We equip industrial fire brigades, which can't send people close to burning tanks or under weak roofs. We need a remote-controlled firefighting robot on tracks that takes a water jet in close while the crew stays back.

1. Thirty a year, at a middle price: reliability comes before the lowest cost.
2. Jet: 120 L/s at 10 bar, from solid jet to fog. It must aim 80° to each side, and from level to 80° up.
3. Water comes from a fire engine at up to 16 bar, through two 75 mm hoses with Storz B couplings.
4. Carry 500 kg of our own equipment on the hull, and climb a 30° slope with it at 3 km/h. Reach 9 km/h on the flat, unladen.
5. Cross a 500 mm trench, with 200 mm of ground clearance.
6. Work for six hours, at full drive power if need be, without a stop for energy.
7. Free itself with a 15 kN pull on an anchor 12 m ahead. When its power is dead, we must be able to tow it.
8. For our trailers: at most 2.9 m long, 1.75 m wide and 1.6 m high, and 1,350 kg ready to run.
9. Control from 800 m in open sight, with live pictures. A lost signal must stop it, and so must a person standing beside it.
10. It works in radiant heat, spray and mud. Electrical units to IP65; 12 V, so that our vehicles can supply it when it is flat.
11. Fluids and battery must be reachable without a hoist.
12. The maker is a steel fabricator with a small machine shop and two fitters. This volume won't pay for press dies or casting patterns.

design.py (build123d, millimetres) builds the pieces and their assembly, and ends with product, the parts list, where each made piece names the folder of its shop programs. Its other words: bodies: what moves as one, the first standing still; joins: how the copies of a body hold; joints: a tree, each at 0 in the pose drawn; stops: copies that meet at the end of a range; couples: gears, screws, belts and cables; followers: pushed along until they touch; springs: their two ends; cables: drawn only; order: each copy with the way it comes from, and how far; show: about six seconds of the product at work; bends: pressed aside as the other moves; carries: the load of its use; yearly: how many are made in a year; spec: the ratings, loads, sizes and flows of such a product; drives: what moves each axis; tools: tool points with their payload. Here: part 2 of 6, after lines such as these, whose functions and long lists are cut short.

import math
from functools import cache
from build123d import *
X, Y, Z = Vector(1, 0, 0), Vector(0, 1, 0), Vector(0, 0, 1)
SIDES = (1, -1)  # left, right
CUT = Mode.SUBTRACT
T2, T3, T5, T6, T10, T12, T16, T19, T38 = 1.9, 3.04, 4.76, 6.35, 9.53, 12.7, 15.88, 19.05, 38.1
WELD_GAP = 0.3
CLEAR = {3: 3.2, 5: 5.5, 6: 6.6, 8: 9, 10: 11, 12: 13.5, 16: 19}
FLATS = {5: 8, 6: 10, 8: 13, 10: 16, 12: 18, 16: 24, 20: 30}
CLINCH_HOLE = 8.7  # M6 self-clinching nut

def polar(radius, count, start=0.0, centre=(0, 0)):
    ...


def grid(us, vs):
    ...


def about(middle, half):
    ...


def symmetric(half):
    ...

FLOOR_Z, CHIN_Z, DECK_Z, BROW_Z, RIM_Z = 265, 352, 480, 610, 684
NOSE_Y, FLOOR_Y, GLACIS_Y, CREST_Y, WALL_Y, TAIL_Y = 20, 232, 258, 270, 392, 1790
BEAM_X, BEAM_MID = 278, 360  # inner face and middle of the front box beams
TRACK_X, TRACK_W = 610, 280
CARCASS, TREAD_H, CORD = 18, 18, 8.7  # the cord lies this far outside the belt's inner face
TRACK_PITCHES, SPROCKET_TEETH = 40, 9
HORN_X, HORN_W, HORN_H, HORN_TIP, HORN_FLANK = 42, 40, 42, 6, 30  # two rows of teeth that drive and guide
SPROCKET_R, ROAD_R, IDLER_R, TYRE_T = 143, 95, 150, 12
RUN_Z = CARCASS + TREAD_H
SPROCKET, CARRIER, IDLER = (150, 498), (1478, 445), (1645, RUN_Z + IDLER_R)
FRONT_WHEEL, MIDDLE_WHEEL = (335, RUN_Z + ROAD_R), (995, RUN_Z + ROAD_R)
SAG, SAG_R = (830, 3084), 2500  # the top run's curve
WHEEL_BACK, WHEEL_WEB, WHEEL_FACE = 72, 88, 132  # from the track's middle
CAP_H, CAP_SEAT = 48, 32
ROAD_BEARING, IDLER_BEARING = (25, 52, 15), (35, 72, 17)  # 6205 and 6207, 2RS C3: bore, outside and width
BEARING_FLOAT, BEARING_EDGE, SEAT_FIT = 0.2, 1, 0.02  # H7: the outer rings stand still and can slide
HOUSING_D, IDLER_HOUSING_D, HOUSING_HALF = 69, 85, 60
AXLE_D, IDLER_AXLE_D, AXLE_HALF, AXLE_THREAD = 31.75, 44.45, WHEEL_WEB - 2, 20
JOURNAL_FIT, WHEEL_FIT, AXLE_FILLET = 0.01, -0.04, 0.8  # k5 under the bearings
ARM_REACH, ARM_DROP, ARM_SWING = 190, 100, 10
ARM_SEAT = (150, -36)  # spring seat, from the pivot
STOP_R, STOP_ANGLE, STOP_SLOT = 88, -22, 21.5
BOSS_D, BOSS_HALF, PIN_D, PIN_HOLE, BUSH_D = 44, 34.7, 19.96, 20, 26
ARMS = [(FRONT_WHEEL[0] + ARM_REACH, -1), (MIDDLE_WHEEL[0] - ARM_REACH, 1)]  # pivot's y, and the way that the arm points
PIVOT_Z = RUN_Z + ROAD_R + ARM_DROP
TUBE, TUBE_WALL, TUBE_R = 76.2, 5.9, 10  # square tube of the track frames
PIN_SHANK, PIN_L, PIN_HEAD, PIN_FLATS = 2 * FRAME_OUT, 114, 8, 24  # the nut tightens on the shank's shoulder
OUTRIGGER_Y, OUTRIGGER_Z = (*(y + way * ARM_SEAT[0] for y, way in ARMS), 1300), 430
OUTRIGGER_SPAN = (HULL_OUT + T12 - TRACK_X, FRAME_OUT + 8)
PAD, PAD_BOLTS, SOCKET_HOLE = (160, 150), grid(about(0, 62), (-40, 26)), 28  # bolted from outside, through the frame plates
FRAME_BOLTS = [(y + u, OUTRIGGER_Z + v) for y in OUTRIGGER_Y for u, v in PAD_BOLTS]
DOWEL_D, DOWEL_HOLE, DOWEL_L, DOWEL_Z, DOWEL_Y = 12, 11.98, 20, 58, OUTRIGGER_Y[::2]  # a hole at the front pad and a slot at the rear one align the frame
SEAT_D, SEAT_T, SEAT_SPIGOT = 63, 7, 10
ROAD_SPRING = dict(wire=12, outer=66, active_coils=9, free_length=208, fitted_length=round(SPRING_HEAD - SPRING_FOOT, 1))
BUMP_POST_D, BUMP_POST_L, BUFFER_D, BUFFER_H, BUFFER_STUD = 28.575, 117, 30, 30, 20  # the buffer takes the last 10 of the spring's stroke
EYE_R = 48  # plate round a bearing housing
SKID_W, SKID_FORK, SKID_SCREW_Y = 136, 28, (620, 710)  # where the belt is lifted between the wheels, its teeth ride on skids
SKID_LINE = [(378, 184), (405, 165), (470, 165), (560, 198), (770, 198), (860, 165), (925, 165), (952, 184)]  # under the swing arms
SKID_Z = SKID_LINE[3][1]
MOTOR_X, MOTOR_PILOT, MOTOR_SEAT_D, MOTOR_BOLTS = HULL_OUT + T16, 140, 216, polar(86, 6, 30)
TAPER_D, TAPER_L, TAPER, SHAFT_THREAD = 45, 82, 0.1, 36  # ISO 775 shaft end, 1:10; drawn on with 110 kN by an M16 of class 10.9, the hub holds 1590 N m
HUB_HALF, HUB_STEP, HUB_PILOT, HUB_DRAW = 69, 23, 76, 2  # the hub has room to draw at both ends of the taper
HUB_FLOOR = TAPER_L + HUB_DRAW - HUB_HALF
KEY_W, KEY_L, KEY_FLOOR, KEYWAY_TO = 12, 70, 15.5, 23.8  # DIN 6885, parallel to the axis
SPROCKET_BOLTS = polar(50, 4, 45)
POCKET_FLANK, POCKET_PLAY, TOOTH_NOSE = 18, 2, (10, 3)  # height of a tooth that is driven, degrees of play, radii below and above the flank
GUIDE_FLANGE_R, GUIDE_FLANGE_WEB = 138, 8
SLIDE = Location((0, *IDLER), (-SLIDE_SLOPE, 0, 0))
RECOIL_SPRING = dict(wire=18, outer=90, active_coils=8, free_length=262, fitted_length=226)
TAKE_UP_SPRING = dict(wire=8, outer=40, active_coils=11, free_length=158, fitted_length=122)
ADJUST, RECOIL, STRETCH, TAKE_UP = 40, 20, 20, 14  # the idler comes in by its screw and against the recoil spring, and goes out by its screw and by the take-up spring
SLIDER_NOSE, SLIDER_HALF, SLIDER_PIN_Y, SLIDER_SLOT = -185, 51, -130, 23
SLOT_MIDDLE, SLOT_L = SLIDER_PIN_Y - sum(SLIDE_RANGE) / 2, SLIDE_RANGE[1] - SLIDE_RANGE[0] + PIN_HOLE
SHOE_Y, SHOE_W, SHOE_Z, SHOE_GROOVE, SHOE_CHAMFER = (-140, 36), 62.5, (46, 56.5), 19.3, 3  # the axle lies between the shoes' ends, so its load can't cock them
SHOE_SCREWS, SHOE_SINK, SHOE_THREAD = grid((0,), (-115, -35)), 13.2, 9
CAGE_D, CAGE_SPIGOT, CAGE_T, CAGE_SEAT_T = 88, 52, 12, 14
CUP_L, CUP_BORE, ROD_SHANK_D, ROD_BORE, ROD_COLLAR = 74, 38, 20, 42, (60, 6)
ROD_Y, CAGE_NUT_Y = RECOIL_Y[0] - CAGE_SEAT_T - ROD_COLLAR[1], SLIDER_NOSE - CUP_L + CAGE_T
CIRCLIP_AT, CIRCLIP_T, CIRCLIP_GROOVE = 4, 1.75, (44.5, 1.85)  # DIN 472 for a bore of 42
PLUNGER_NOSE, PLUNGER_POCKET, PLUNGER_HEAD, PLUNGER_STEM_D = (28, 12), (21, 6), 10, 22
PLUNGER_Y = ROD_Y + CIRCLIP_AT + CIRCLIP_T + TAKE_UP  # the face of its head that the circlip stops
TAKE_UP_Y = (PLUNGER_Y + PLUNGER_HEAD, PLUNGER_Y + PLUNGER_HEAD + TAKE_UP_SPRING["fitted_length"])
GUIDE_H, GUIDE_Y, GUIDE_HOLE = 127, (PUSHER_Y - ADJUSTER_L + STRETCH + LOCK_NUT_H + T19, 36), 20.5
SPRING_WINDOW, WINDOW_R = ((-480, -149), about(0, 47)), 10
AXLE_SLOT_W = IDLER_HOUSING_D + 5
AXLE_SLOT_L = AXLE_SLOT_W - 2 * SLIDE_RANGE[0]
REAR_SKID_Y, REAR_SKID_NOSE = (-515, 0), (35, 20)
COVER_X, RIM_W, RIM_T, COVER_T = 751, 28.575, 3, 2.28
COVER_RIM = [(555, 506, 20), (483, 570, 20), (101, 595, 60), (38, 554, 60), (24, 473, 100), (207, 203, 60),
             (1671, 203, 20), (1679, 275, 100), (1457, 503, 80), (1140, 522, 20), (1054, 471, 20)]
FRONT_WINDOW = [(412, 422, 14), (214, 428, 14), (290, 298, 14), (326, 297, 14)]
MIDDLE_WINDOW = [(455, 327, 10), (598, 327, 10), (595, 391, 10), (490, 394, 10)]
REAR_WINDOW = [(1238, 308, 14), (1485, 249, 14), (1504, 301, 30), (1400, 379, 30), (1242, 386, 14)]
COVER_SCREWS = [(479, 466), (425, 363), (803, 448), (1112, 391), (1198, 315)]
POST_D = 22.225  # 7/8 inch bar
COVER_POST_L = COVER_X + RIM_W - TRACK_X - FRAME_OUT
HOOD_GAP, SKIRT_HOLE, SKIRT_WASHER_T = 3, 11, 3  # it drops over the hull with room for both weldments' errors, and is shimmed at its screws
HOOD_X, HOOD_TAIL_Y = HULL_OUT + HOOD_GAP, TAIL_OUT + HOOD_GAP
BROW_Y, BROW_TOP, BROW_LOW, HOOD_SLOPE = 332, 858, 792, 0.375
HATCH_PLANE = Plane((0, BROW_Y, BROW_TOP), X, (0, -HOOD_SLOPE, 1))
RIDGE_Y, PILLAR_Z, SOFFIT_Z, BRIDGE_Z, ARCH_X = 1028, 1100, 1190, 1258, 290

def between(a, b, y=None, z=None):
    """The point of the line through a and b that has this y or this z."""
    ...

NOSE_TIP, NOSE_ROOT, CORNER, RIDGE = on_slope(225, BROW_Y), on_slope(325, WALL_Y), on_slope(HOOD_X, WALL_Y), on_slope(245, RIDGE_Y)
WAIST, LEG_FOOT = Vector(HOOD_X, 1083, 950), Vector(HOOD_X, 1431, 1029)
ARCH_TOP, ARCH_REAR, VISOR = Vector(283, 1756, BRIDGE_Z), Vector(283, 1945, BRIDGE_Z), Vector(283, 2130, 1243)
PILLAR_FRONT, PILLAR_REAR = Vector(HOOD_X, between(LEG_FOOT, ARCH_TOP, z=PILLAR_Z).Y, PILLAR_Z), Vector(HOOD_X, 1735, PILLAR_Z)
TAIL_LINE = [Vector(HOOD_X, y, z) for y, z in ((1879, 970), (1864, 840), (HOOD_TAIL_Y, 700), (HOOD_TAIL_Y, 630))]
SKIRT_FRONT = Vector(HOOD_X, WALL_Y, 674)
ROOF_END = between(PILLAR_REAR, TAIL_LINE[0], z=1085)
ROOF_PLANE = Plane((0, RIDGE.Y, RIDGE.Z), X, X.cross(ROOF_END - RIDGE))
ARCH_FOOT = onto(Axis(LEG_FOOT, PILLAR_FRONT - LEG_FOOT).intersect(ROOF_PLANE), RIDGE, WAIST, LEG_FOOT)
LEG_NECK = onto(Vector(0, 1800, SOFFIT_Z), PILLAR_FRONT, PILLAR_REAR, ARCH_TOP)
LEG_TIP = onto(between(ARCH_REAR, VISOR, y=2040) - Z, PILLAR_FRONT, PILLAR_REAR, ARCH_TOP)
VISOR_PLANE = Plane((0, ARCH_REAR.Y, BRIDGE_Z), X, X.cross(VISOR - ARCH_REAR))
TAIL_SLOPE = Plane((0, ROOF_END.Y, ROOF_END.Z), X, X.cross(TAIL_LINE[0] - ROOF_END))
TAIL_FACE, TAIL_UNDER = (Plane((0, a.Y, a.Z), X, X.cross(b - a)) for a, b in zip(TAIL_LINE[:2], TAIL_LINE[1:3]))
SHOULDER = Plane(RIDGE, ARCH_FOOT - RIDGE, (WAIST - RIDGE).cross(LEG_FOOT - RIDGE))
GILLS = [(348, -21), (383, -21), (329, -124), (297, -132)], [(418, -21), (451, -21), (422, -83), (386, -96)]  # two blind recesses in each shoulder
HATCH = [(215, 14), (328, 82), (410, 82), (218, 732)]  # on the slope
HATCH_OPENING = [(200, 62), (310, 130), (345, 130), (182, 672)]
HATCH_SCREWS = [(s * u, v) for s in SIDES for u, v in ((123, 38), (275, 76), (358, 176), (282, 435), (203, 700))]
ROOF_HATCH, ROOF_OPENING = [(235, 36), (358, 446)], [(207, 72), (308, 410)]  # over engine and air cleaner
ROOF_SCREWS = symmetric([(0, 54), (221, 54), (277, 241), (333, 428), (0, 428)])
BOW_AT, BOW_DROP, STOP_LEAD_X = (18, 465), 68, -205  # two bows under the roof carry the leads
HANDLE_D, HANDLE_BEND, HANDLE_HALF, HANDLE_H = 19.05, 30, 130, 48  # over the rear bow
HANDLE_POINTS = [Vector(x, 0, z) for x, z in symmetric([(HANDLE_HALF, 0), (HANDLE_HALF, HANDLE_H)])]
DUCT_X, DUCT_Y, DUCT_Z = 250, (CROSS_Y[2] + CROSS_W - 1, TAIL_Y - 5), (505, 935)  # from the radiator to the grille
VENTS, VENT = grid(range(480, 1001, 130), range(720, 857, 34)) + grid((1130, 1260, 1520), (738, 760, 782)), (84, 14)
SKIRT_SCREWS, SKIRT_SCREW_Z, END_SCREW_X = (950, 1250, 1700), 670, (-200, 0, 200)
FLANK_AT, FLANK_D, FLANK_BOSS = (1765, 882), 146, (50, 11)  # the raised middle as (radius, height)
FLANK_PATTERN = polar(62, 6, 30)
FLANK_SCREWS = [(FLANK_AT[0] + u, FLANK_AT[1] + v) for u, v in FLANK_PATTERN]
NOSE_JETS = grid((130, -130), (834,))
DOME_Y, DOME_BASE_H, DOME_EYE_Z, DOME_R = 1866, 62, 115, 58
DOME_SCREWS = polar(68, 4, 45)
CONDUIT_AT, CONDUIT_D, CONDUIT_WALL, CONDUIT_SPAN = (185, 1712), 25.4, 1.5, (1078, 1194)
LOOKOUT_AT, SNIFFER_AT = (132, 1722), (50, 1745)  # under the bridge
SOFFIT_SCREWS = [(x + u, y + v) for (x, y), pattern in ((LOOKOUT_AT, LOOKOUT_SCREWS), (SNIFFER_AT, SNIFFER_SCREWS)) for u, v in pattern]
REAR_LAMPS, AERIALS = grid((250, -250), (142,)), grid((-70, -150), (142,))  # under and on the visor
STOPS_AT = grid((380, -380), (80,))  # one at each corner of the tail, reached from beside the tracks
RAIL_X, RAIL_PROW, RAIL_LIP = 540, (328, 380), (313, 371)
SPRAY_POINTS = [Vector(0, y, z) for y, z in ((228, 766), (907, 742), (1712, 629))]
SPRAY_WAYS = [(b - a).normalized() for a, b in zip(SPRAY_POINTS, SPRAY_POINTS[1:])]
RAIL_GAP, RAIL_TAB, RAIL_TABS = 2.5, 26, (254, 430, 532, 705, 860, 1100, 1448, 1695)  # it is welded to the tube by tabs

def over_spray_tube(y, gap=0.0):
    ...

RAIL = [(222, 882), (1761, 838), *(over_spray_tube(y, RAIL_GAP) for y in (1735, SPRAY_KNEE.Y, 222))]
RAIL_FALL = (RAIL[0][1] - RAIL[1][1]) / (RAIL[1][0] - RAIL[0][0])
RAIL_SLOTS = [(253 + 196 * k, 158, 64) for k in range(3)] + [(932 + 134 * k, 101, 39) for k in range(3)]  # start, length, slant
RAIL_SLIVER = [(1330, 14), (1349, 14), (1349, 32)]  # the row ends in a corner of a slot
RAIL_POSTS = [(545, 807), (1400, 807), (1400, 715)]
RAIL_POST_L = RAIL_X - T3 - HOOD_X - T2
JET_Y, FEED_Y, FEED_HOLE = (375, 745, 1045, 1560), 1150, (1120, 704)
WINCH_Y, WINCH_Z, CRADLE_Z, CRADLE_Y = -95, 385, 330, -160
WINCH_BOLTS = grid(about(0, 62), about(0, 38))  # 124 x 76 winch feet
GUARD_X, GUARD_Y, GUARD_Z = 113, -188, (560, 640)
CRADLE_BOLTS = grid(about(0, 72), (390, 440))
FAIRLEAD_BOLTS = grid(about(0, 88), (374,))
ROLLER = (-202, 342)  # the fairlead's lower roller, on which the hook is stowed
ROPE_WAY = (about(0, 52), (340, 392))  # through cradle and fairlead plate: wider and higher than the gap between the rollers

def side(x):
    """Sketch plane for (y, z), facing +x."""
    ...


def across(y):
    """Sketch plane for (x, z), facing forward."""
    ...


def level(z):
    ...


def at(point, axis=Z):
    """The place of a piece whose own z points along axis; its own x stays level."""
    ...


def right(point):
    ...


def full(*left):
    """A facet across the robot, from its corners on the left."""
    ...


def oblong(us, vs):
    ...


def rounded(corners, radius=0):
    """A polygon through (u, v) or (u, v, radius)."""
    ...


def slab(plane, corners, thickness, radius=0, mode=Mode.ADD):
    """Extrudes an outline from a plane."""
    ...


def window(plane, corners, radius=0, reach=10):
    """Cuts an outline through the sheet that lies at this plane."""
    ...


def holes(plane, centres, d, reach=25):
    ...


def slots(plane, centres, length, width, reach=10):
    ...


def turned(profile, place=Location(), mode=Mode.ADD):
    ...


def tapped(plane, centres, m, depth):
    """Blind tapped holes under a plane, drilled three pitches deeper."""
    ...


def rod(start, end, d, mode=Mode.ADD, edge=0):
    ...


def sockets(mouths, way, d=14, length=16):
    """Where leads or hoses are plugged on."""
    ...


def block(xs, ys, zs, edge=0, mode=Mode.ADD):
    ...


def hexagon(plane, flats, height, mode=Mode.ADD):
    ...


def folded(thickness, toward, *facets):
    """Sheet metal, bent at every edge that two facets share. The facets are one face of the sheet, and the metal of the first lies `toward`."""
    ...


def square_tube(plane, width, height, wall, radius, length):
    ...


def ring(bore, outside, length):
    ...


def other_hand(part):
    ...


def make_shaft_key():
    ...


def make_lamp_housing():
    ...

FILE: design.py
@cache
def make_lamp_bracket():
    with BuildPart() as bracket:
        block((-23, 23), (-12, 18), (0, 22))
        block((-20, 20), (-12, 18), (3, 22), mode=CUT)
        add(make_lamp_housing(), mode=CUT)
        rod((0, 0, -14), (0, 0, 0), 8)
        hexagon(level(3), FLATS[8], 5.3)  # the foot's bolt and the pivot bolts are one with the bracket
        for s in SIDES:
            hexagon(Plane((s * 23, -2, 15), Y, X * s), FLATS[6], 4)
    return bracket.part


# ---------------------------------------------------------------- winch and nose guard

CRADLE_BACK, CRADLE_TOP, EAR_TOP, CHEEK_THROAT = NOSE_Y - T6, 490, 404, -36
GUARD_ROOT = (CRADLE_BACK, 468)
GUARD_IN = GUARD_X - T10


def make_winch_cradle():
    """Its front is two ears for the fairlead, so that the rope touches nothing between drum and rollers."""
    back, front = (GUARD_IN, CRADLE_BACK, CRADLE_Z), (GUARD_IN, CRADLE_Y, CRADLE_Z)
    with BuildPart() as cradle:
        folded(T6, -Z, full(back, front), full(back, (GUARD_IN, CRADLE_BACK, CRADLE_TOP)), full(front, (GUARD_IN, CRADLE_Y, EAR_TOP)))
        holes(across(NOSE_Y), CRADLE_BOLTS, CLEAR[12])
        holes(level(CRADLE_Z), [(u, WINCH_Y + v) for u, v in WINCH_BOLTS], CLEAR[8])
        holes(across(CRADLE_Y), FAIRLEAD_BOLTS, CLEAR[8])
        window(level(CRADLE_Z), oblong(ROPE_WAY[0], about(CRADLE_Y, 14)), 3, EAR_TOP - CRADLE_Z)
    return cradle.part


@cache
def make_guard_cheek():
    """Arm of the guard, which runs on behind and under the winch as the cradle's rib, and stiffens the fairlead's ear."""
    low, high = GUARD_Z
    knee = between(Vector(0, GUARD_Y, low), Vector(0, *GUARD_ROOT), y=CHEEK_THROAT)
    ear = [(CRADLE_Y + 11, CRADLE_Z, 1), (CRADLE_Y + 11, EAR_TOP - 14, 8), (CRADLE_Y - T6, EAR_TOP - 14, 3), (CRADLE_Y - T6, CRADLE_Z - 16, 3)]
    rib = [(knee.Y, CRADLE_Z, 6), *ear, (knee.Y, CRADLE_Z - 35, 30), (NOSE_Y, CRADLE_Z - 20, 20)]
    with BuildPart() as cheek:
        slab(side(-T10 / 2), [(GUARD_Y, high, 3), (GUARD_Y, low, 3), (knee.Y, knee.Z, 15), *rib, (NOSE_Y, CRADLE_TOP + 2, 3), (GUARD_Y + 42, high, 3)], T10)
    return cheek.part


def make_guard_channel():
    low, high = GUARD_Z
    corners = [(GUARD_IN, y, z) for y, z in ((GUARD_Y, high), (GUARD_Y + 42, high), (GUARD_Y + 42, low), (GUARD_Y, low))]
    with BuildPart() as channel:
        folded(T5, -Y, full(*corners[1:3]), full(*corners[:2]), full(*corners[2:]))
    return channel.part


def make_guard_apron():
    tip, root = Vector(0, GUARD_Y, GUARD_Z[0]), Vector(0, *GUARD_ROOT)
    plane = Plane(tip, X, X.cross(root - tip))
    with BuildPart() as apron:
        slab(plane, symmetric([(GUARD_IN, 11), (GUARD_IN, 200), (GUARD_IN - 25, 200, 5), (50, 95, 10)]), T5)
    return apron.part


WINCH_POSTS = [Vector(-177, y, 47) for y in (14, 2, -10, -25)]  # plus, minus, contactor coils, lead to the motor


def make_winch_body():
    foot = CRADLE_Z - WINCH_Z
    with BuildPart() as winch:
        for s in SIDES:
            slab(side(s * 62.5 - 17.5), [(-52, foot), (52, foot), (52, 54, 24), (-52, 54, 24)], 35)
            rod((-50, s * 38, 41), (50, s * 38, 41), 9)  # tie rods
        rod((-180, 0, 0), (-75, 0, 0), 82, edge=8)  # motor
        turned([(0, 75), (50, 75), (50, 130), (45, 150), (0, 150)], at((0, 0, 0), X))  # three planetary stages and the brake
        block((-165, -90), (-34, 34), (28, 58), 5)  # contactor
        sockets(WINCH_POSTS, -X, 11)
        rod((-70, 0, 0), (70, 0, 0), 40.2, CUT)
        tapped(Plane((0, 0, foot), X, -Z), WINCH_BOLTS, 8, 14)
    return winch.part


def make_winch_drum():
    with BuildPart() as drum:
        half = [(0, 69.8), (20, 69.8), (20, 44.5), (48, 44.5), (48, 41), (38, 41)]  # drawn with its rope wound on
        turned(half + [(r, -z) for r, z in reversed(half)], at((0, 0, 0), X))
    return drum.part


def make_winch_knob():
    with BuildPart() as knob:
        turned([(0, 150), (46, 150), (44, 184, 5), (0, 184)], at((0, 0, 0), X))
        holes(side(174), polar(50, 10), 16, 16)
    return knob.part


def make_fairlead():
    face, (y, z) = CRADLE_Y - T6, ROLLER
    with BuildPart() as fairlead:
        slab(across(face), symmetric([(76, 296), (76, 352), (100, 358), (100, 390), (76, 396), (76, 404)]), 3)
        window(across(face), oblong(*ROPE_WAY), 6)
        holes(across(face), FAIRLEAD_BOLTS, CLEAR[8])
        for s in SIDES:
            block((s * 72, s * 76), (y - 13, face), (z - 16, z + 16))
            for high in (296, 400):
                block((s * 44, s * 72), (y - 34, face), (high, high + 4))
            rod((s * 58, y - 21, 302), (s * 58, y - 21, 398), 26, edge=2)
            rod((s * 58, y - 21, 290), (s * 58, y - 21, 410), 13)
        rod((-44, y, z), (44, y, z), 32, edge=2)
        rod((-84, y, z), (84, y, z), 13)
        rod((-46, y + 8, 394), (46, y + 8, 394), 18)
    return fairlead.part


def make_winch_hook():
    with BuildPart() as hook:
        with BuildLine(Plane.YZ):
            bend = CenterArc((0, 0), 21, 20, 160)
            Line(bend @ 1, (-21, -24))
        with BuildSketch(Plane((0, -21, -24))):
            Circle(5)
        sweep()
        slab(across(-15), oblong((-22, 22), (-52, -22)), 12, 8)
        window(across(-21), oblong((-15, 15), (-45, -30)), 2)  # eye
    return hook.part


def make_pull_strap():
    """A loop through the hook's eye, and the sewn tail."""
    with BuildPart() as strap:
        slab(side(-12.5), [(-28.5, -43.5), (-13.5, -43.5), (-13.5, -54), (-20, -70), (-28, -192), (-31, -192), (-23, -70), (-28.5, -54)], 25)
        window(side(0), [(-27, -45), (-15, -45), (-15, -53.5), (-21.5, -67), (-27, -53.5)], reach=13)
    return strap.part


# ---------------------------------------------------------------- tracks

def belt_line(outside):
    """The belt's closed line, this far outside its inner face. It starts at the front of the sprocket and runs down."""
    wheels = [(SPROCKET, SPROCKET_R), (FRONT_WHEEL, ROAD_R), (IDLER, IDLER_R), (CARRIER, ROAD_R), (SAG, -SAG_R), (SPROCKET, SPROCKET_R)]
    leaves = [math.atan2(b[1] - a[1], b[0] - a[0]) - math.acos((r - q) / math.dist(a, b)) for (a, r), (b, q) in zip(wheels, wheels[1:])]
    arcs = []
    for ((y, z), r), on, off in zip(wheels, [math.pi] + leaves, leaves + [math.pi]):
        wrap = (off - on + math.pi) % math.tau - math.pi
        arcs.append([(0, y + (r + outside) * math.cos(a), z + (r + outside) * math.sin(a)) for a in (on, on + wrap / 2, off)])
    edges = [Edge.make_three_point_arc(*arcs[0])]
    for before, arc in zip(arcs, arcs[1:]):
        edges += [Edge.make_line(before[2], arc[0]), Edge.make_three_point_arc(*arc)]
    return Wire(edges)


def belt_places(phase):
    """One place a pitch on the belt's inner face, z outward."""
    cord = belt_line(CORD)
    steps = [(k + phase) / TRACK_PITCHES for k in range(TRACK_PITCHES)]
    return [Plane(cord @ s, X, (cord % s).cross(X)).offset(-CORD).location for s in steps]


def horn_half(height):
    """Half the length of a tooth, this far from the belt's inner face."""
    return HORN_TIP / 2 + (HORN_H - height) * math.tan(math.radians(HORN_FLANK))


def tread_bar(width, blocks):
    """A bar across the belt that falls away to both edges, with its blocks."""
    crown, edge = RUN_Z - 7, TRACK_W / 2 - 1
    with BuildPart() as bar:
        slab(across(width / 2), symmetric([(edge, CARCASS - 5), (edge, CARCASS + 2), (edge - 30, crown)]), width)
        for outline in blocks:
            slab(level(crown - 6), outline, RUN_Z - crown + 6)
    return bar.part


@cache
def make_track():
    shields = [[(x - 24, -15), (x + 24, -15), (x + 24, 7), (x, 17), (x - 24, 7)] for x in (-87, -29, 29, 87)]
    ribs = [oblong(about(x, 33), ys) for x in (-72, 0, 72) for ys in ((-13, -3), (3, 13))]
    with BuildPart() as horns:
        for s in SIDES:
            slab(side(s * HORN_X - HORN_W / 2), symmetric([(horn_half(height), -height) for height in (-4, HORN_H)]), HORN_W)
    with BuildPart() as track:
        extrude(Face(belt_line(CARCASS), [belt_line(0)]), amount=TRACK_W / 2, both=True)
        for part, phase in ((horns.part, 0), (tread_bar(38, shields), 0), (tread_bar(30, ribs), 0.5)):
            with Locations(*belt_places(phase)):
                add(part, clean=False)
        block((-TRACK_W, TRACK_W), (0, TAIL_Y), (-10, 0), mode=CUT)  # the ground flattens the treads
    return track.part


def wheel(radius, bearing):
    """A dished half of a twin wheel; z is measured from the track's middle."""
    rim, hole = radius - TYRE_T, bearing[0] / 2
    with BuildPart() as dish:
        turned([(hole, HOUSING_HALF, 0.5), (hole + 4, HOUSING_HALF), (hole + 4, HOUSING_HALF + 3), (hole + 13, WHEEL_BACK), (rim, WHEEL_BACK, 1), (rim, WHEEL_FACE, 1),
                (rim - 8, WHEEL_FACE, 1), (rim - 8, WHEEL_FACE - 12), (rim - 14, WHEEL_FACE - 15), (rim - 14, WHEEL_WEB, 6), (hole, WHEEL_WEB, 0.5)])
    return dish.part


@cache
def make_road_wheel():
    return wheel(ROAD_R, ROAD_BEARING)


@cache
def make_idler_wheel():
    return wheel(IDLER_R, IDLER_BEARING)


def tyre(radius):
    half = (WHEEL_FACE - WHEEL_BACK) / 2 - 1
    with BuildPart() as band:
        turned([(radius - TYRE_T, -half), (radius, -half, 3), (radius, half, 3), (radius - TYRE_T, half)])
    return band.part


@cache
def make_road_tyre():
    return tyre(ROAD_R)


@cache
def make_idler_tyre():
    return tyre(IDLER_R)


@cache
def make_hub_cap():
    with BuildPart() as cap:
        turned([(CLEAR[12] / 2, 0), (34, 0, 1), (34, CAP_H - 12), (31, CAP_H - 9), (31, CAP_H, 3), (10, CAP_H, 0.5), (10, CAP_SEAT), (CLEAR[12] / 2, CAP_SEAT)])
    return cap.part


def live_axle(d, bearing):
    inside, _, width = bearing
    seat, end, shoulder = (inside + JOURNAL_FIT) / 2, (inside + WHEEL_FIT) / 2, HOUSING_HALF - width
    half = [(0, AXLE_HALF), (end - 1, AXLE_HALF), (end, AXLE_HALF - 1), (end, HOUSING_HALF - 1), (seat, HOUSING_HALF - 1), (seat, shoulder, AXLE_FILLET), (d / 2, shoulder)]
    with BuildPart() as axle:
        with BuildSketch(Plane.XZ):
            add(rounded(half + [(r, -z, *edge) for r, z, *edge in reversed(half)]))
        revolve(axis=Axis.Z)
        for s in SIDES:
            tapped(Plane(Z * s * AXLE_HALF, X, Z * s), [(0, 0)], 12, AXLE_THREAD)
    return axle.part


@cache
def make_axle():
    return live_axle(AXLE_D, ROAD_BEARING)


@cache
def make_idler_axle():
    return live_axle(IDLER_AXLE_D, IDLER_BEARING)


def bearing_housing(d, bearing, stock=0.0):
    """One seat is deeper, so that the wheels' screws can't preload the bearings."""
    _, outside, width = bearing
    seat = (outside + SEAT_FIT - stock) / 2
    near, far = ([(outside / 2 - 3, shoulder), (seat, shoulder), (seat, HOUSING_HALF, 0.8 + stock / 2), (d / 2, HOUSING_HALF, 1)]
                 for shoulder in (HOUSING_HALF - width - BEARING_FLOAT, HOUSING_HALF - width))
    with BuildPart() as housing:
        turned(near + [(r, -z, *edge) for r, z, *edge in reversed(far)])
    return housing.part


@cache
def make_bearing_housing():
    return bearing_housing(HOUSING_D, ROAD_BEARING)


@cache
def make_idler_housing():
    return bearing_housing(IDLER_HOUSING_D, IDLER_BEARING)


def on_slide(u, v):
    """The (y, z) of a point along the idler's slide and above it."""
    return tuple((SLIDE * Pos(0, u, v)).position)[1:]


def stop_pin(pivot_y, way):
    (u, v), = polar(STOP_R, 1, STOP_ANGLE)
    return pivot_y + way * u, PIVOT_Z + v


PINS = [*((y, PIVOT_Z) for y, _ in ARMS), *(stop_pin(*arm) for arm in ARMS), on_slide(SLIDER_PIN_Y, 0)]


@cache
def make_swing_arm():
    (seat_y, seat_z), tip, low = ARM_SEAT, ARM_REACH + EYE_R, -ARM_DROP - EYE_R
    play = math.degrees((STOP_SLOT - PIN_D) / 2 / STOP_R) - 0.03
    with BuildPart() as arm:
        slab(side(-T19 / 2), [(-38, 38, 34), (40, 36, 40), (seat_y - 50, -2, 10), (seat_y - 40, seat_z, 3), (seat_y + 50, seat_z, 10), (tip + 2, -62, 30), (tip, low, 46), (145, low, 46), (-38, -30, 34)], T19)
        holes(side(0), [(0, 0)], BOSS_D + WELD_GAP)
        holes(side(0), [(ARM_REACH, -ARM_DROP)], HOUSING_D + WELD_GAP)
        with BuildSketch(Plane.YZ):  # the stop pin's slot sets droop and bump
            with BuildLine(mode=Mode.PRIVATE):
                path = CenterArc((0, 0), STOP_R, STOP_ANGLE - ARM_SWING + play, ARM_SWING - 2 * play)
            SlotArc(path, STOP_SLOT)
        extrude(amount=T19, both=True, mode=CUT)
    return arm.part


@cache
def make_pivot_boss():
    with BuildPart() as boss:
        turned([(BUSH_D / 2, -BOSS_HALF, 0.6), (BOSS_D / 2, -BOSS_HALF, 1), (BOSS_D / 2, BOSS_HALF, 1), (BUSH_D / 2, BOSS_HALF, 0.6)])
    return boss.part


@cache
def make_frame_pin():
    with BuildPart() as pin:
        turned([(0, -PIN_HEAD), (15.5, -PIN_HEAD, 1), (15.5, 0), (PIN_D / 2, 0), (PIN_D / 2, PIN_SHANK, 0.4), (6.5, PIN_SHANK), (6.5, PIN_SHANK + 4), (8, PIN_SHANK + 4), (8, PIN_L, 1.5), (0, PIN_L)])
        for s in SIDES:
            block((-20, 20), (s * PIN_FLATS / 2, s * 20), (-PIN_HEAD, -2), mode=CUT)
    return pin.part


@cache
def make_spring_seat():
    with BuildPart() as seat:
        turned([(0, 0), (SEAT_D / 2, 0, 0.5), (SEAT_D / 2, SEAT_T), (19.5, SEAT_T), (19.5, SEAT_T + SEAT_SPIGOT, 3), (0, SEAT_T + SEAT_SPIGOT)])
    return seat.part


@cache
def make_bump_post():
    with BuildPart() as post:
        turned([(0, 0), (BUMP_POST_D / 2, 0, 2), (BUMP_POST_D / 2, BUMP_POST_L, 0.5), (0, BUMP_POST_L)])
        tapped(level(BUMP_POST_L), [(0, 0)], 8, BUFFER_STUD + 2)
    return post.part


@cache
def make_bump_buffer():
    with BuildPart() as buffer:
        turned([(0, -BUFFER_STUD), (4, -BUFFER_STUD, 0.6), (4, 0), (BUFFER_D / 2, 0), (BUFFER_D / 2, BUFFER_H, 3), (0, BUFFER_H)])
    return buffer.part


def coil(wire, outer, fitted_length, **_):
    return ring(outer - 2 * wire, outer, fitted_length)  # the coils as a ring


def make_road_spring():
    return coil(**ROAD_SPRING)


def make_recoil_spring():
    return coil(**RECOIL_SPRING)


def make_take_up_spring():
    return coil(**TAKE_UP_SPRING)


def slide_openings(plane, reach):
    """The window through which the caged spring goes in, and the slot for the idler's housing."""
    window(plane, oblong(*SPRING_WINDOW), WINDOW_R, reach)
    slots(plane, [(0, 0)], AXLE_SLOT_L, AXLE_SLOT_W, reach)


@cache
def make_frame_plate():
    front, back = GUIDE_Y[0] - T19, GUIDE_Y[1]
    guide = [on_slide(front, 52), *((*on_slide(u, v * GUIDE_H / 2), 4) for u, v in ((front, -1), (back, -1), (back, 1)))]
    outline = [(329, 482), (329, 330), *SKID_LINE, (1020, 290), *guide, (1530, 370), (1390, 385), (1390, 482)]
    half = (TUBE + WELD_GAP) / 2
    with BuildPart() as plate:
        slab(side(-T6 / 2), outline, T6, 10)
        for y in OUTRIGGER_Y:
            window(side(0), oblong(about(y, half), about(OUTRIGGER_Z, half)), TUBE_R)
        for ys, zs in (((540, 750), (290, 440)), ((820, 960), (285, 355))):
            window(side(0), oblong(ys, zs), 30)
        slide_openings(Plane(SLIDE * side(0).location), T6)
        holes(side(0), FRAME_BOLTS[2:], SOCKET_HOLE)
        holes(side(0), PINS, PIN_HOLE)
        holes(side(0), COVER_SCREWS, 12.2)
    return plate.part


def skid(line):
    corners = [(SKID_W / 2, y, z) for y, z in line]
    folded(T5, -Z, *(full(a, b) for a, b in zip(corners, corners[1:])))


@cache
def make_front_skid():
    """Forked round both swing arms; its prongs lie on the edges of the frame plates."""
    with BuildPart() as plate:
        skid(SKID_LINE)
        for ys in ((FRONT_WHEEL[0], SKID_SCREW_Y[0] - 35), (SKID_SCREW_Y[1] + 35, MIDDLE_WHEEL[0])):
            window(level(SKID_Z), oblong(about(0, SKID_FORK / 2), ys), 10, 50)
        holes(level(SKID_Z), grid((0,), SKID_SCREW_Y), CLEAR[10])
    return plate.part


@cache
def make_skid_bridge():
    with BuildPart() as bridge:
        slab(level(SKID_Z), oblong(about(0, TUBE / 2), (SKID_SCREW_Y[0] - 20, SKID_SCREW_Y[1] + 20)), T12, 3)
        holes(level(SKID_Z), grid((0,), SKID_SCREW_Y), 10)
    return bridge.part


@cache
def make_rear_skid():
    (front, back), (reach, rise), low = REAR_SKID_Y, REAR_SKID_NOSE, -GUIDE_H / 2
    with BuildPart() as plate:
        skid([(back, low), (front, low), (front - reach, low + rise)])
    return plate.part


@cache
def make_outrigger():
    with BuildPart() as tube:
        square_tube(level(OUTRIGGER_SPAN[0]), TUBE, TUBE, TUBE_WALL, TUBE_R, OUTRIGGER_SPAN[1] - OUTRIGGER_SPAN[0])
    return tube.part


@cache
def make_outrigger_pad():
    with BuildPart() as pad:
        with BuildSketch():
            RectangleRounded(*PAD, 15)
            Circle(20, mode=CUT)
        extrude(amount=T12)
        holes(level(0), PAD_BOLTS, CLEAR[12])
        holes(level(0), [(0, DOWEL_Z)], DOWEL_HOLE)
    return pad.part


@cache
def make_frame_dowel():
    """ISO 2338."""
    with BuildPart() as pin:
        turned([(0, 0), (DOWEL_D / 2, 0, 1.2), (DOWEL_D / 2, DOWEL_L, 1.2), (0, DOWEL_L)])
    return pin.part


@cache
def make_idler_guide():
    with BuildPart() as guide:
        square_tube(across(GUIDE_Y[1]), TUBE, GUIDE_H, TUBE_WALL, TUBE_R, GUIDE_Y[1] - GUIDE_Y[0])
        slide_openings(side(0), TUBE)
        holes(side(0), [(SLIDER_PIN_Y, 0)], GUIDE_HOLE, TUBE)
    return guide.part


@cache
def make_idler_slider():
    """Its tongue centres the spring's cup, and each edge holds a shoe between two lugs."""
    (front, back), lug, tongue = (SHOE_Y[0] - 0.2, SHOE_Y[1] + 0.2), SHOE_Z[1] - 2, CUP_BORE / 2 - 3.5
    half = [(SLIDER_NOSE - 10, tongue, 3), (SLIDER_NOSE, tongue), (SLIDER_NOSE, CAGE_D / 2, 3), (front - 20, lug, 3), (front, lug), (front, SLIDER_HALF), (back, SLIDER_HALF), (back, lug), (back + 20, lug, 10)]
    with BuildPart() as slider:
        slab(side(-T19 / 2), half + [(u, -v, *corner) for u, v, *corner in reversed(half)], T19)
        holes(side(0), [(0, 0)], IDLER_HOUSING_D + WELD_GAP)
        slots(side(0), [(SLOT_MIDDLE, 0)], SLOT_L, SLIDER_SLOT, T19)
        for s in SIDES:
            tapped(Plane(Z * s * SLIDER_HALF, X * s, Z * s), SHOE_SCREWS, 5, SHOE_THREAD)
    return slider.part


@cache
def make_slider_shoe():
    with BuildPart() as shoe:
        block(about(0, SHOE_W / 2), SHOE_Y, SHOE_Z)
        chamfer(shoe.edges().filter_by(Axis.Y).group_by(Axis.Z)[-1], SHOE_CHAMFER)
        block(about(0, SHOE_GROOVE / 2), SHOE_Y, (SHOE_Z[0], SLIDER_HALF), mode=CUT)
        with Locations(level(SHOE_Z[1])), Locations(*SHOE_SCREWS):
            CounterSinkHole(CLEAR[5] / 2, SHOE_SINK / 2, counter_sink_angle=90)
    return shoe.part


@cache
def make_cage_seat():
    hole = CAGE_SPIGOT / 2 + 0.1
    with BuildPart() as seat:
        turned([(hole, 0, 1), (CAGE_D / 2, 0, 1), (CAGE_D / 2, CAGE_SEAT_T, 1), (hole, CAGE_SEAT_T, 1)])
    return seat.part


@cache
def make_cage_rod():
    """Bored for the take-up spring and its plunger. The cup slides on its shank, between the nut's washer and the shoulder that ends the recoil before the coils close."""
    (collar, seat), floor, neck, shank, hole = ROD_COLLAR, TAKE_UP_Y[1] - ROD_Y, CAGE_NUT_Y - ROD_Y, ROD_SHANK_D / 2, ROD_BORE / 2
    shoulder, end = neck - CAGE_T - RECOIL, neck + 25
    with BuildPart() as bar:
        turned([(0, floor), (hole, floor), (hole, 0, 0.5), (collar / 2, 0, 1), (collar / 2, seat), (CAGE_SPIGOT / 2, seat), (CAGE_SPIGOT / 2, shoulder, 3), (shank, shoulder), (shank, neck, 0.4),
                (8, neck), (8, neck + 2.5), (6.5, neck + 2.5), (6.5, neck + 6.5), (8, neck + 6.5), (8, end, 1.5), (0, end)])
        rod(Z * CIRCLIP_AT, Z * (CIRCLIP_AT + CIRCLIP_GROOVE[1]), CIRCLIP_GROOVE[0], CUT)
    return bar.part


@cache
def make_take_up_plunger():
    """Its nose takes the tension screw's tip, and its stem guides the spring and bottoms in the rod."""
    (nose, reach), (pocket, depth), head, stem, end = PLUNGER_NOSE, PLUNGER_POCKET, ROD_BORE / 2 - 0.1, PLUNGER_STEM_D / 2, TAKE_UP_Y[1] - PLUNGER_Y
    with BuildPart() as plunger:  # packed with grease
        turned([(0, depth - reach), (pocket / 2, depth - reach), (pocket / 2, -reach, 1), (nose / 2, -reach, 1), (nose / 2, 0), (head, 0), (head, PLUNGER_HEAD, 1), (stem, PLUNGER_HEAD), (stem, end, 1), (0, end)])
    return plunger.part


@cache
def make_cage_cup():
    hole, floor = ROD_SHANK_D / 2 + 0.5, CUP_L - CAGE_T
    with BuildPart() as cup:
        turned([(CUP_BORE / 2, 0, 1), (CAGE_D / 2, 0, 1), (CAGE_D / 2, CAGE_T), (CAGE_SPIGOT / 2, CAGE_T), (CAGE_SPIGOT / 2, CUP_L, 3), (hole, CUP_L, 0.5), (hole, floor), (CUP_BORE / 2, floor)])
    return cup.part


@cache
def make_tension_block():
    with BuildPart() as plate:
        with BuildSketch():
            RectangleRounded(TUBE - 4, GUIDE_H - 4, 8)
        extrude(amount=T19)
        holes(level(0), [(0, 0)], 20)
    return plate.part


@cache
def make_carrier_post():
    (y, z), feet = CARRIER, [on_slide(u, GUIDE_H / 2) for u in (-245, -126)]
    with BuildPart() as post:
        slab(side(-T19 / 2), [*feet, (y + EYE_R, z + EYE_R, 44), (y - EYE_R + 2, z + EYE_R, 44)], T19)
        holes(side(0), [CARRIER], HOUSING_D + WELD_GAP)
        window(side(0), [(y - 34, z - 140), (y + 16, z - 140), (y + 18, z - 70), (y - 28, z - 70)], 18, T19)
    return post.part


POST_THREAD = 16


@cache
def make_cover_post():
    with BuildPart() as post:
        turned([(0, -5), (6, -5, 0.5), (6, 0), (POST_D / 2, 0), (POST_D / 2, COVER_POST_L, 0.5), (0, COVER_POST_L)])
        tapped(level(COVER_POST_L), [(0, 0)], 8, POST_THREAD)
    return post.part


@cache
def make_side_cover():
    with BuildPart() as cover:
        with BuildSketch(Plane.YZ):
            add(Face(rounded(COVER_RIM).outer_wire().offset_2d(RIM_T / 2)))
            for opening in (FRONT_WINDOW, MIDDLE_WINDOW, REAR_WINDOW):
                add(Face(rounded(opening).outer_wire().offset_2d(-RIM_T / 2)), mode=CUT)
        extrude(amount=COVER_T / 2, both=True)
        holes(side(0), COVER_SCREWS, CLEAR[8])
    return cover.part


RIM_SEAM = 1


def rim(corners):
    """Flat bar bent to a closed outline; its ends meet in the middle of the outline's first side."""
    line, (a, b) = rounded(corners).outer_wire(), (Vector(0, *c[:2]) for c in corners[:2])
    with BuildPart() as band:
        with BuildSketch(Plane.YZ):
            add(Face(line.offset_2d(RIM_T / 2)))
            add(Face(line.offset_2d(-RIM_T / 2)), mode=CUT)
        extrude(amount=RIM_W / 2, both=True)
        with Locations(Plane((a + b) / 2, X, b - a)):
            Box(2 * RIM_W, 2 * RIM_T, RIM_SEAM, mode=CUT)
    return band.part


@cache
def make_cover_rim():
    return rim(COVER_RIM)


@cache
def make_front_window_rim():
    return rim(FRONT_WINDOW)


@cache
def make_middle_window_rim():
    return rim(MIDDLE_WINDOW)


@cache
def make_rear_window_rim():
    return rim(REAR_WINDOW)

# ---------------------------------------------------------------- final drives

@cache
def make_motor_seat():
    with BuildPart() as seat:
        with BuildSketch():
            Circle(MOTOR_SEAT_D / 2)
            Circle(MOTOR_PILOT / 2, mode=CUT)
        extrude(amount=T16)
        holes(level(0), MOTOR_BOLTS, 12)
    return seat.part


TAPER_ROOT = TRACK_X - HUB_HALF - MOTOR_X  # from the motor's flange
SHAFT_END = TAPER_ROOT + TAPER_L
MOTOR_FLANGE, MOTOR_PORT_FACE = 16, 62
MOTOR_PORTS = {"A": (-138, 16, 26), "B": (-138, -16, 26), "drain": (-114, 0, 16), "range": (-97, 0, 14), "brake": (-74, 0, 14), "pickup": (-46, 0, 12)}  # along the axis, height, size


@cache
def make_travel_motor():
    """Orbital wheel motor: valve end, gear set, brake, flange, and the nose with its taper rollers. The ports face its own +x."""
    with BuildPart() as motor:
        turned([(0, -160), (52, -160, 5), (52, -88), (56, -88), (56, -36), (64, -36, 2), (64, -12), (MOTOR_PILOT / 2 - 0.05, -12, 1), (MOTOR_PILOT / 2 - 0.05, 0), (100, 0), (100, MOTOR_FLANGE, 1),
                (62, MOTOR_FLANGE), (52, 60, 3), (25.05, 60), (25.05, -50), (0, -50)])
        holes(level(0), MOTOR_BOLTS, CLEAR[12])
        for z, y, d in MOTOR_PORTS.values():
            rod((30, y, z), (MOTOR_PORT_FACE, y, z), d)
    return motor.part


def taper_radius(along):
    return (TAPER_D - TAPER * along) / 2


@cache
def make_travel_motor_shaft():
    collar = TAPER_ROOT - HUB_DRAW
    with BuildPart() as shaft:
        turned([(0, -49.8), (25, -49.8), (25, collar), (TAPER_D / 2, collar), (TAPER_D / 2, TAPER_ROOT), (taper_radius(TAPER_L), SHAFT_END, 1), (0, SHAFT_END)])
        tapped(level(SHAFT_END), [(0, 0)], 16, SHAFT_THREAD)
        with Locations((0, 0, TAPER_ROOT + TAPER_L / 2)):
            add(make_shaft_key(), mode=CUT)
    return shaft.part


HUB_THREAD = 22


@cache
def make_sprocket_hub():
    pilot = HUB_PILOT / 2 - 0.05
    with BuildPart() as hub:
        turned([(TAPER_D / 2, -HUB_HALF, 1), (pilot, -HUB_HALF, 1), (pilot, -HUB_STEP), (62.5, -HUB_STEP), (62.5, HUB_STEP), (pilot, HUB_STEP), (pilot, HUB_HALF, 1),
                (28, HUB_HALF, 1), (28, HUB_FLOOR), (taper_radius(TAPER_L + HUB_DRAW), HUB_FLOOR)])
        block((0, KEYWAY_TO), about(0, KEY_W / 2), (-HUB_HALF, HUB_FLOOR), mode=CUT)
        for s in SIDES:
            tapped(Plane(Z * s * HUB_STEP, X, Z * s), SPROCKET_BOLTS, 12, HUB_THREAD)
    return hub.part


@cache
def make_sprocket_disc():
    """As wide as a row of the belt's teeth. A pocket's flanks are those of a tooth, turned by the play; below them its tip has room to swing in and out."""
    root, knee = (Vector(horn_half(height), SPROCKET_R - height).rotate(Axis.Z, -POCKET_PLAY) for height in (-4, POCKET_FLANK))
    half = [(root.X, root.Y), (knee.X, knee.Y, TOOTH_NOSE[0]), (knee.X, SPROCKET_R - HORN_H - 3, 19)]
    with BuildPart() as disc:
        with BuildSketch() as sketch:
            Circle(SPROCKET_R)
            with PolarLocations(0, SPROCKET_TEETH, 90):
                add(rounded(symmetric(half)), mode=CUT)
            fillet([v for v in sketch.vertices() if math.hypot(v.X, v.Y) > SPROCKET_R - 0.1 and abs(v.Y) > 1], TOOTH_NOSE[1])
            Circle(HUB_PILOT / 2, mode=CUT)
        extrude(amount=T38)
        holes(level(0), SPROCKET_BOLTS, 13, T38)
    return disc.part


@cache
def make_guide_flange():
    """Stands beside a row of the belt's teeth, and leads it onto the sprocket."""
    face = HORN_X + HORN_W / 2 + 2.5 - HUB_STEP - T38
    back, hole = face + 12, HUB_PILOT / 2
    with BuildPart() as flange:
        turned([(hole, 0, 0.5), (80, 0), (90, face), (GUIDE_FLANGE_R - 20, face), (GUIDE_FLANGE_R, face + 6), (GUIDE_FLANGE_R, back, 1), (64, back, 1), (64, GUIDE_FLANGE_WEB), (hole, GUIDE_FLANGE_WEB, 0.5)])
        holes(level(0), SPROCKET_BOLTS, 13)
    return flange.part


@cache
def make_hub_washer():
    return ring(17, 54, T16)


# ---------------------------------------------------------------- hood and bridge

def make_hood_top():
    notch = between(RIDGE, ROOF_END, y=ARCH_FOOT.Y + 7)  # the arch passes down in front of this
    with BuildPart() as top:
        folded(T2, Z, full(NOSE_TIP, NOSE_ROOT, CORNER, RIDGE), full(RIDGE, ARCH_FOOT, (ARCH_FOOT.X, notch.Y, notch.Z), (HOOD_X, notch.Y, notch.Z), ROOF_END))
        window(HATCH_PLANE, symmetric(HATCH_OPENING), 12)
        holes(HATCH_PLANE, HATCH_SCREWS, CLINCH_HOLE)
        window(ROOF_PLANE, symmetric(ROOF_OPENING), 30)
        holes(ROOF_PLANE, ROOF_SCREWS, CLINCH_HOLE)
        holes(Plane((CONDUIT_AT[0], CONDUIT_AT[1], between(RIDGE, ROOF_END, y=CONDUIT_AT[1]).Z), X, ROOF_PLANE.z_dir), [(0, 0)], CONDUIT_D + WELD_GAP)
    return top.part


def hatch(outline, screws):
    with BuildPart() as lid:
        slab(level(0), symmetric(outline), T2, 8)
        holes(level(0), screws, CLEAR[6])
    return lid.part


def make_hatch():
    return hatch(HATCH, HATCH_SCREWS)


def make_hatch_cleat():
    """Catches on the hatchway's lower edge, so that the hatch stays put without its screws."""
    (half, edge), *_ = HATCH_OPENING
    with BuildPart() as cleat:
        slab(level(-T6), oblong(about(0, half - 20), (edge + 3, edge + 18)), T6, 3)
    return cleat.part


def make_roof_hatch():
    return hatch(ROOF_HATCH, ROOF_SCREWS)


BOW_EYES = grid((STOP_LEAD_X, CONDUIT_AT[0]), [BOW_DROP])


@cache
def make_roof_bow():
    with BuildPart() as bow:
        slab(level(0), symmetric([(240, 0), (240, BOW_DROP + 26, 15)]), T2)
        holes(level(0), BOW_EYES, 30)
    return bow.part


def make_air_duct():
    """Keeps the radiator's hot air from turning back into the engine bay."""
    (front, back), (low, high), (top, knee, foot, _) = DUCT_Y, DUCT_Z, TAIL_LINE
    tail = [between(top, knee, z=top.Z - 5), between(top, knee, z=knee.Z + 2), between(knee, foot, z=knee.Z - 2), foot]
    wall = [Vector(DUCT_X, y, z) for y, z in ((front, high), *((p.Y, p.Z) for p in tail), (back, RIM_Z + 5), (back, low), (front, low))]
    with BuildPart() as duct:
        folded(T2, Z, full(*wall[:2]), wall, map(right, wall))
    return duct.part


def make_duct_floor():
    with BuildPart() as panel:
        slab(level(DUCT_Z[0] - T2), oblong(about(0, DUCT_X + T2), DUCT_Y), T2)
    return panel.part


@cache
def make_left_hood_side():
    wall = side(HOOD_X)
    with BuildPart() as panel:
        folded(T2, X, [SKIRT_FRONT, CORNER, WAIST, LEG_FOOT, PILLAR_FRONT, PILLAR_REAR, *TAIL_LINE], [PILLAR_FRONT, PILLAR_REAR, LEG_NECK, LEG_TIP, ARCH_REAR, ARCH_TOP])
        slots(wall, VENTS, *VENT)
        holes(wall, grid(SKIRT_SCREWS, [SKIRT_SCREW_Z]), SKIRT_HOLE)
        holes(wall, RAIL_POSTS, CLEAR[8])
        holes(wall, [FEED_HOLE], 22)
        holes(wall, [FLANK_AT], 100)  # a hand hole on the left, the fuel filler's on the right
        holes(wall, FLANK_SCREWS, CLINCH_HOLE)
    return panel.part


def make_right_hood_side():
    return other_hand(make_left_hood_side())


@cache
def make_left_shoulder():
    with BuildPart() as panel:
        folded(T2, Z, [RIDGE, WAIST, LEG_FOOT, ARCH_FOOT], [CORNER, WAIST, RIDGE])
        for gill in GILLS:
            window(SHOULDER, gill, 2, 4)
    return panel.part


def make_right_shoulder():
    return other_hand(make_left_shoulder())


@cache
def make_gill_plate():
    with BuildPart() as plate:
        slab(level(-T2 / 2), [(340, -10), (466, -10), (428, -96), (282, -146)], T2, 5)
    return plate.part


def make_roof_handle():
    with BuildPart() as handle:
        with BuildLine():
            FilletPolyline(*HANDLE_POINTS, radius=HANDLE_BEND)
        with BuildSketch(Plane(HANDLE_POINTS[0])):
            Circle(HANDLE_D / 2)
        sweep()
    return handle.part


def make_hood_front():
    tongue = BEAM_X - 5
    with BuildPart() as panel:
        slab(across(WALL_Y), symmetric([(tongue, SKIRT_SCREW_Z - 12, 5), (tongue, RIM_Z), (HOOD_X, RIM_Z), (HOOD_X, CORNER.Z - 0.8)]), T2)
        window(across(WALL_Y), oblong(about(0, 200), (BROW_LOW + 10, BROW_TOP + 4)), 15)  # way to the nose jets
        holes(across(WALL_Y), grid(END_SCREW_X, [SKIRT_SCREW_Z]), SKIRT_HOLE)
    return panel.part


BROW_ROOT = between(NOSE_TIP, NOSE_ROOT, y=WALL_Y - T2)


def make_hood_brow():
    tip, root = (Vector(p.X, p.Y, BROW_LOW) for p in (NOSE_TIP, BROW_ROOT))
    cheek = [tip, NOSE_TIP, BROW_ROOT, root]
    with BuildPart() as panel:
        folded(T2, -Y, full(tip, NOSE_TIP), cheek, map(right, cheek))
        holes(across(BROW_Y), NOSE_JETS, 10.5)
    return panel.part


def make_brow_floor():
    with BuildPart() as panel:
        slab(level(BROW_LOW - T2), symmetric([(NOSE_TIP.X, BROW_Y), (BROW_ROOT.X, BROW_ROOT.Y)]), T2)
    return panel.part


def make_hood_tail():
    line = [ROOF_END, *TAIL_LINE]
    with BuildPart() as panel:
        folded(T2, Z, *(full(a, b) for a, b in zip(line, line[1:])))
        for face, rows in ((TAIL_FACE, range(20, 113, 23)), (TAIL_UNDER, range(20, 136, 23))):  # the radiator's air leaves here
            slots(face, grid(range(-186, 187, 124), rows), 116, 17, 4)
        holes(TAIL_SLOPE, STOPS_AT, 22.3)
        holes(across(HOOD_TAIL_Y), grid(END_SCREW_X, [SKIRT_SCREW_Z]), SKIRT_HOLE)
    return panel.part


def on_arch(x, z, behind=0.0):
    return Vector(x, between(LEG_FOOT, ARCH_TOP, z=z).Y + behind, z)


def on_leg_back(x, z):
    return Vector(x, between(PILLAR_REAR, LEG_NECK, z=z).Y, z)


ARCH_INNER = (ARCH_FOOT + X * 4, on_arch(ARCH_X, SOFFIT_Z))  # the edge of the opening under the bridge
EAVES, EAVES_EYES = Plane((0, LEG_NECK.Y, SOFFIT_Z), X, X.cross(LEG_TIP - LEG_NECK)), [(x, 170) for x, _ in REAR_LAMPS + AERIALS]
LEG_BACK_Z = between(RIDGE, ROOF_END, y=PILLAR_REAR.Y - 10).Z + T2 + 1.3


def make_bridge_arch():
    with BuildPart() as panel:
        folded(T2, Y, full(ARCH_INNER[1], ARCH_INNER[0], LEG_FOOT, PILLAR_FRONT - X * WELD_GAP, ARCH_TOP))
    return panel.part


def make_bridge_top():
    with BuildPart() as panel:
        folded(T2, Z, full(ARCH_TOP, ARCH_REAR), full(ARCH_REAR, VISOR), full(VISOR, VISOR - Z * 15))  # the lip
        holes(level(BRIDGE_Z), [(u, DOME_Y + v) for u, v in DOME_SCREWS], CLINCH_HOLE)
        holes(level(BRIDGE_Z), [(0, DOME_Y)], 40)
        holes(VISOR_PLANE, REAR_LAMPS, CLEAR[6])
        holes(VISOR_PLANE, AERIALS, 16.3)
    return panel.part


def make_bridge_liner():
    front_z, back_z, behind = ARCH_FOOT.Z + T2 + 0.1, LEG_BACK_Z - 1.3, 6.1
    top = [on_arch(ARCH_X, SOFFIT_Z, behind), on_leg_back(ARCH_X, SOFFIT_Z)]
    leg = [*top, on_leg_back(between(*ARCH_INNER, z=back_z).X, back_z), on_arch(between(*ARCH_INNER, z=front_z).X, front_z, behind)]
    with BuildPart() as panel:
        folded(T2, Z, full(*top), leg, map(right, leg))
        holes(level(SOFFIT_Z), [CONDUIT_AT], CONDUIT_D + WELD_GAP)
        holes(level(SOFFIT_Z), SOFFIT_SCREWS, CLINCH_HOLE)
        holes(level(SOFFIT_Z), [(x, y + 20) for x, y in (LOOKOUT_AT, SNIFFER_AT)], 13)
    return panel.part


def make_bridge_back():
    inner = on_leg_back(ARCH_X, SOFFIT_Z)
    leg = [inner, LEG_NECK, on_leg_back(HOOD_X - WELD_GAP, PILLAR_Z), on_leg_back(HOOD_X - WELD_GAP, LEG_BACK_Z), on_leg_back(between(*ARCH_INNER, z=LEG_BACK_Z).X, LEG_BACK_Z)]
    with BuildPart() as panel:
        folded(T2, -Z, full(inner, LEG_NECK, LEG_TIP), leg, map(right, leg))
        window(EAVES, oblong(about(0, ARCH_X), (-1, 2.5)), reach=3)  # relief between the bends
        holes(EAVES, EAVES_EYES, 30, 5)
    return panel.part


@cache
def make_hood_shim():
    with BuildPart() as shim:
        slab(level(0), symmetric([(12, -12, 2), (12, 12, 2), (3.5, 12), (3.5, -3.5, 3)]), HOOD_GAP)
    return shim.part


def make_conduit():
    return ring(CONDUIT_D - 2 * CONDUIT_WALL, CONDUIT_D, CONDUIT_SPAN[1] - CONDUIT_SPAN[0])


def make_flank_cover():
    with BuildPart() as cover:
        turned([(0, 0), (FLANK_D / 2, 0, 0.5), (FLANK_D / 2, T6, 1), (FLANK_BOSS[0], T6), (*FLANK_BOSS, 2), (0, FLANK_BOSS[1])])
        holes(level(0), FLANK_PATTERN, CLEAR[6])
    return cover.part


# ---------------------------------------------------------------- rails and cooling spray

@cache
def make_left_rail():
    plate = [(RAIL_X, y, z) for y, z in RAIL]
    (front, top), low = RAIL[0], RAIL[-1][1]
    prow, lip = ([(*corner, low + 4), (*corner, top - 3)] for corner in (RAIL_PROW, RAIL_LIP))
    openings = [[(y, 14), (y + length, 14), (y + length + slant, 51), (y + slant, 51)] for y, length, slant in RAIL_SLOTS] + [RAIL_SLIVER]
    with BuildPart() as rail:
        folded(T3, -X, plate, [plate[0], plate[-1], *prow], prow + lip[::-1])
        for ends in (about(y, RAIL_TAB / 2) for y in RAIL_TABS):
            slab(side(RAIL_X - T3), [over_spray_tube(y, gap) for y, gap in oblong(ends, (0, 2 * RAIL_GAP))], T3)
        for corners in openings:
            window(side(RAIL_X), [(u, top - (u - front) * RAIL_FALL - down) for u, down in corners], 1.5, 4)
        holes(side(RAIL_X), RAIL_POSTS[1:], CLEAR[8])
    return rail.part


def make_right_rail():
    return other_hand(make_left_rail())


@cache
def make_rail_post():
    with BuildPart() as post:
        turned([(0, 0), (POST_D / 2, 0, 0.5), (POST_D / 2, RAIL_POST_L, 0.5), (0, RAIL_POST_L)])
        tapped(level(RAIL_POST_L), [(0, 0)], 8, POST_THREAD)
        tapped(Plane((0, 0, 0), X, -Z), [(0, 0)], 8, POST_THREAD)
    return post.part


@cache
def make_rail_stay():
    """Backs the hood's side at the rail posts, and stands on the hull's rim."""
    with BuildPart() as stay:
        slab(side(-T10 / 2), oblong(about(0, 18), (RIM_Z, RIM_Z + 195)), T10, 3)
        holes(side(0), [(0, z) for _, z in RAIL_POSTS[1:]], CLEAR[8])
    return stay.part


FEED_WAY = SPRAY_WAYS[1].cross(X)  # down, square to the tube


def on_spray_tube(y):
    return between(*(SPRAY_POINTS[:2] if y < SPRAY_POINTS[1].Y else SPRAY_POINTS[1:]), y=y)
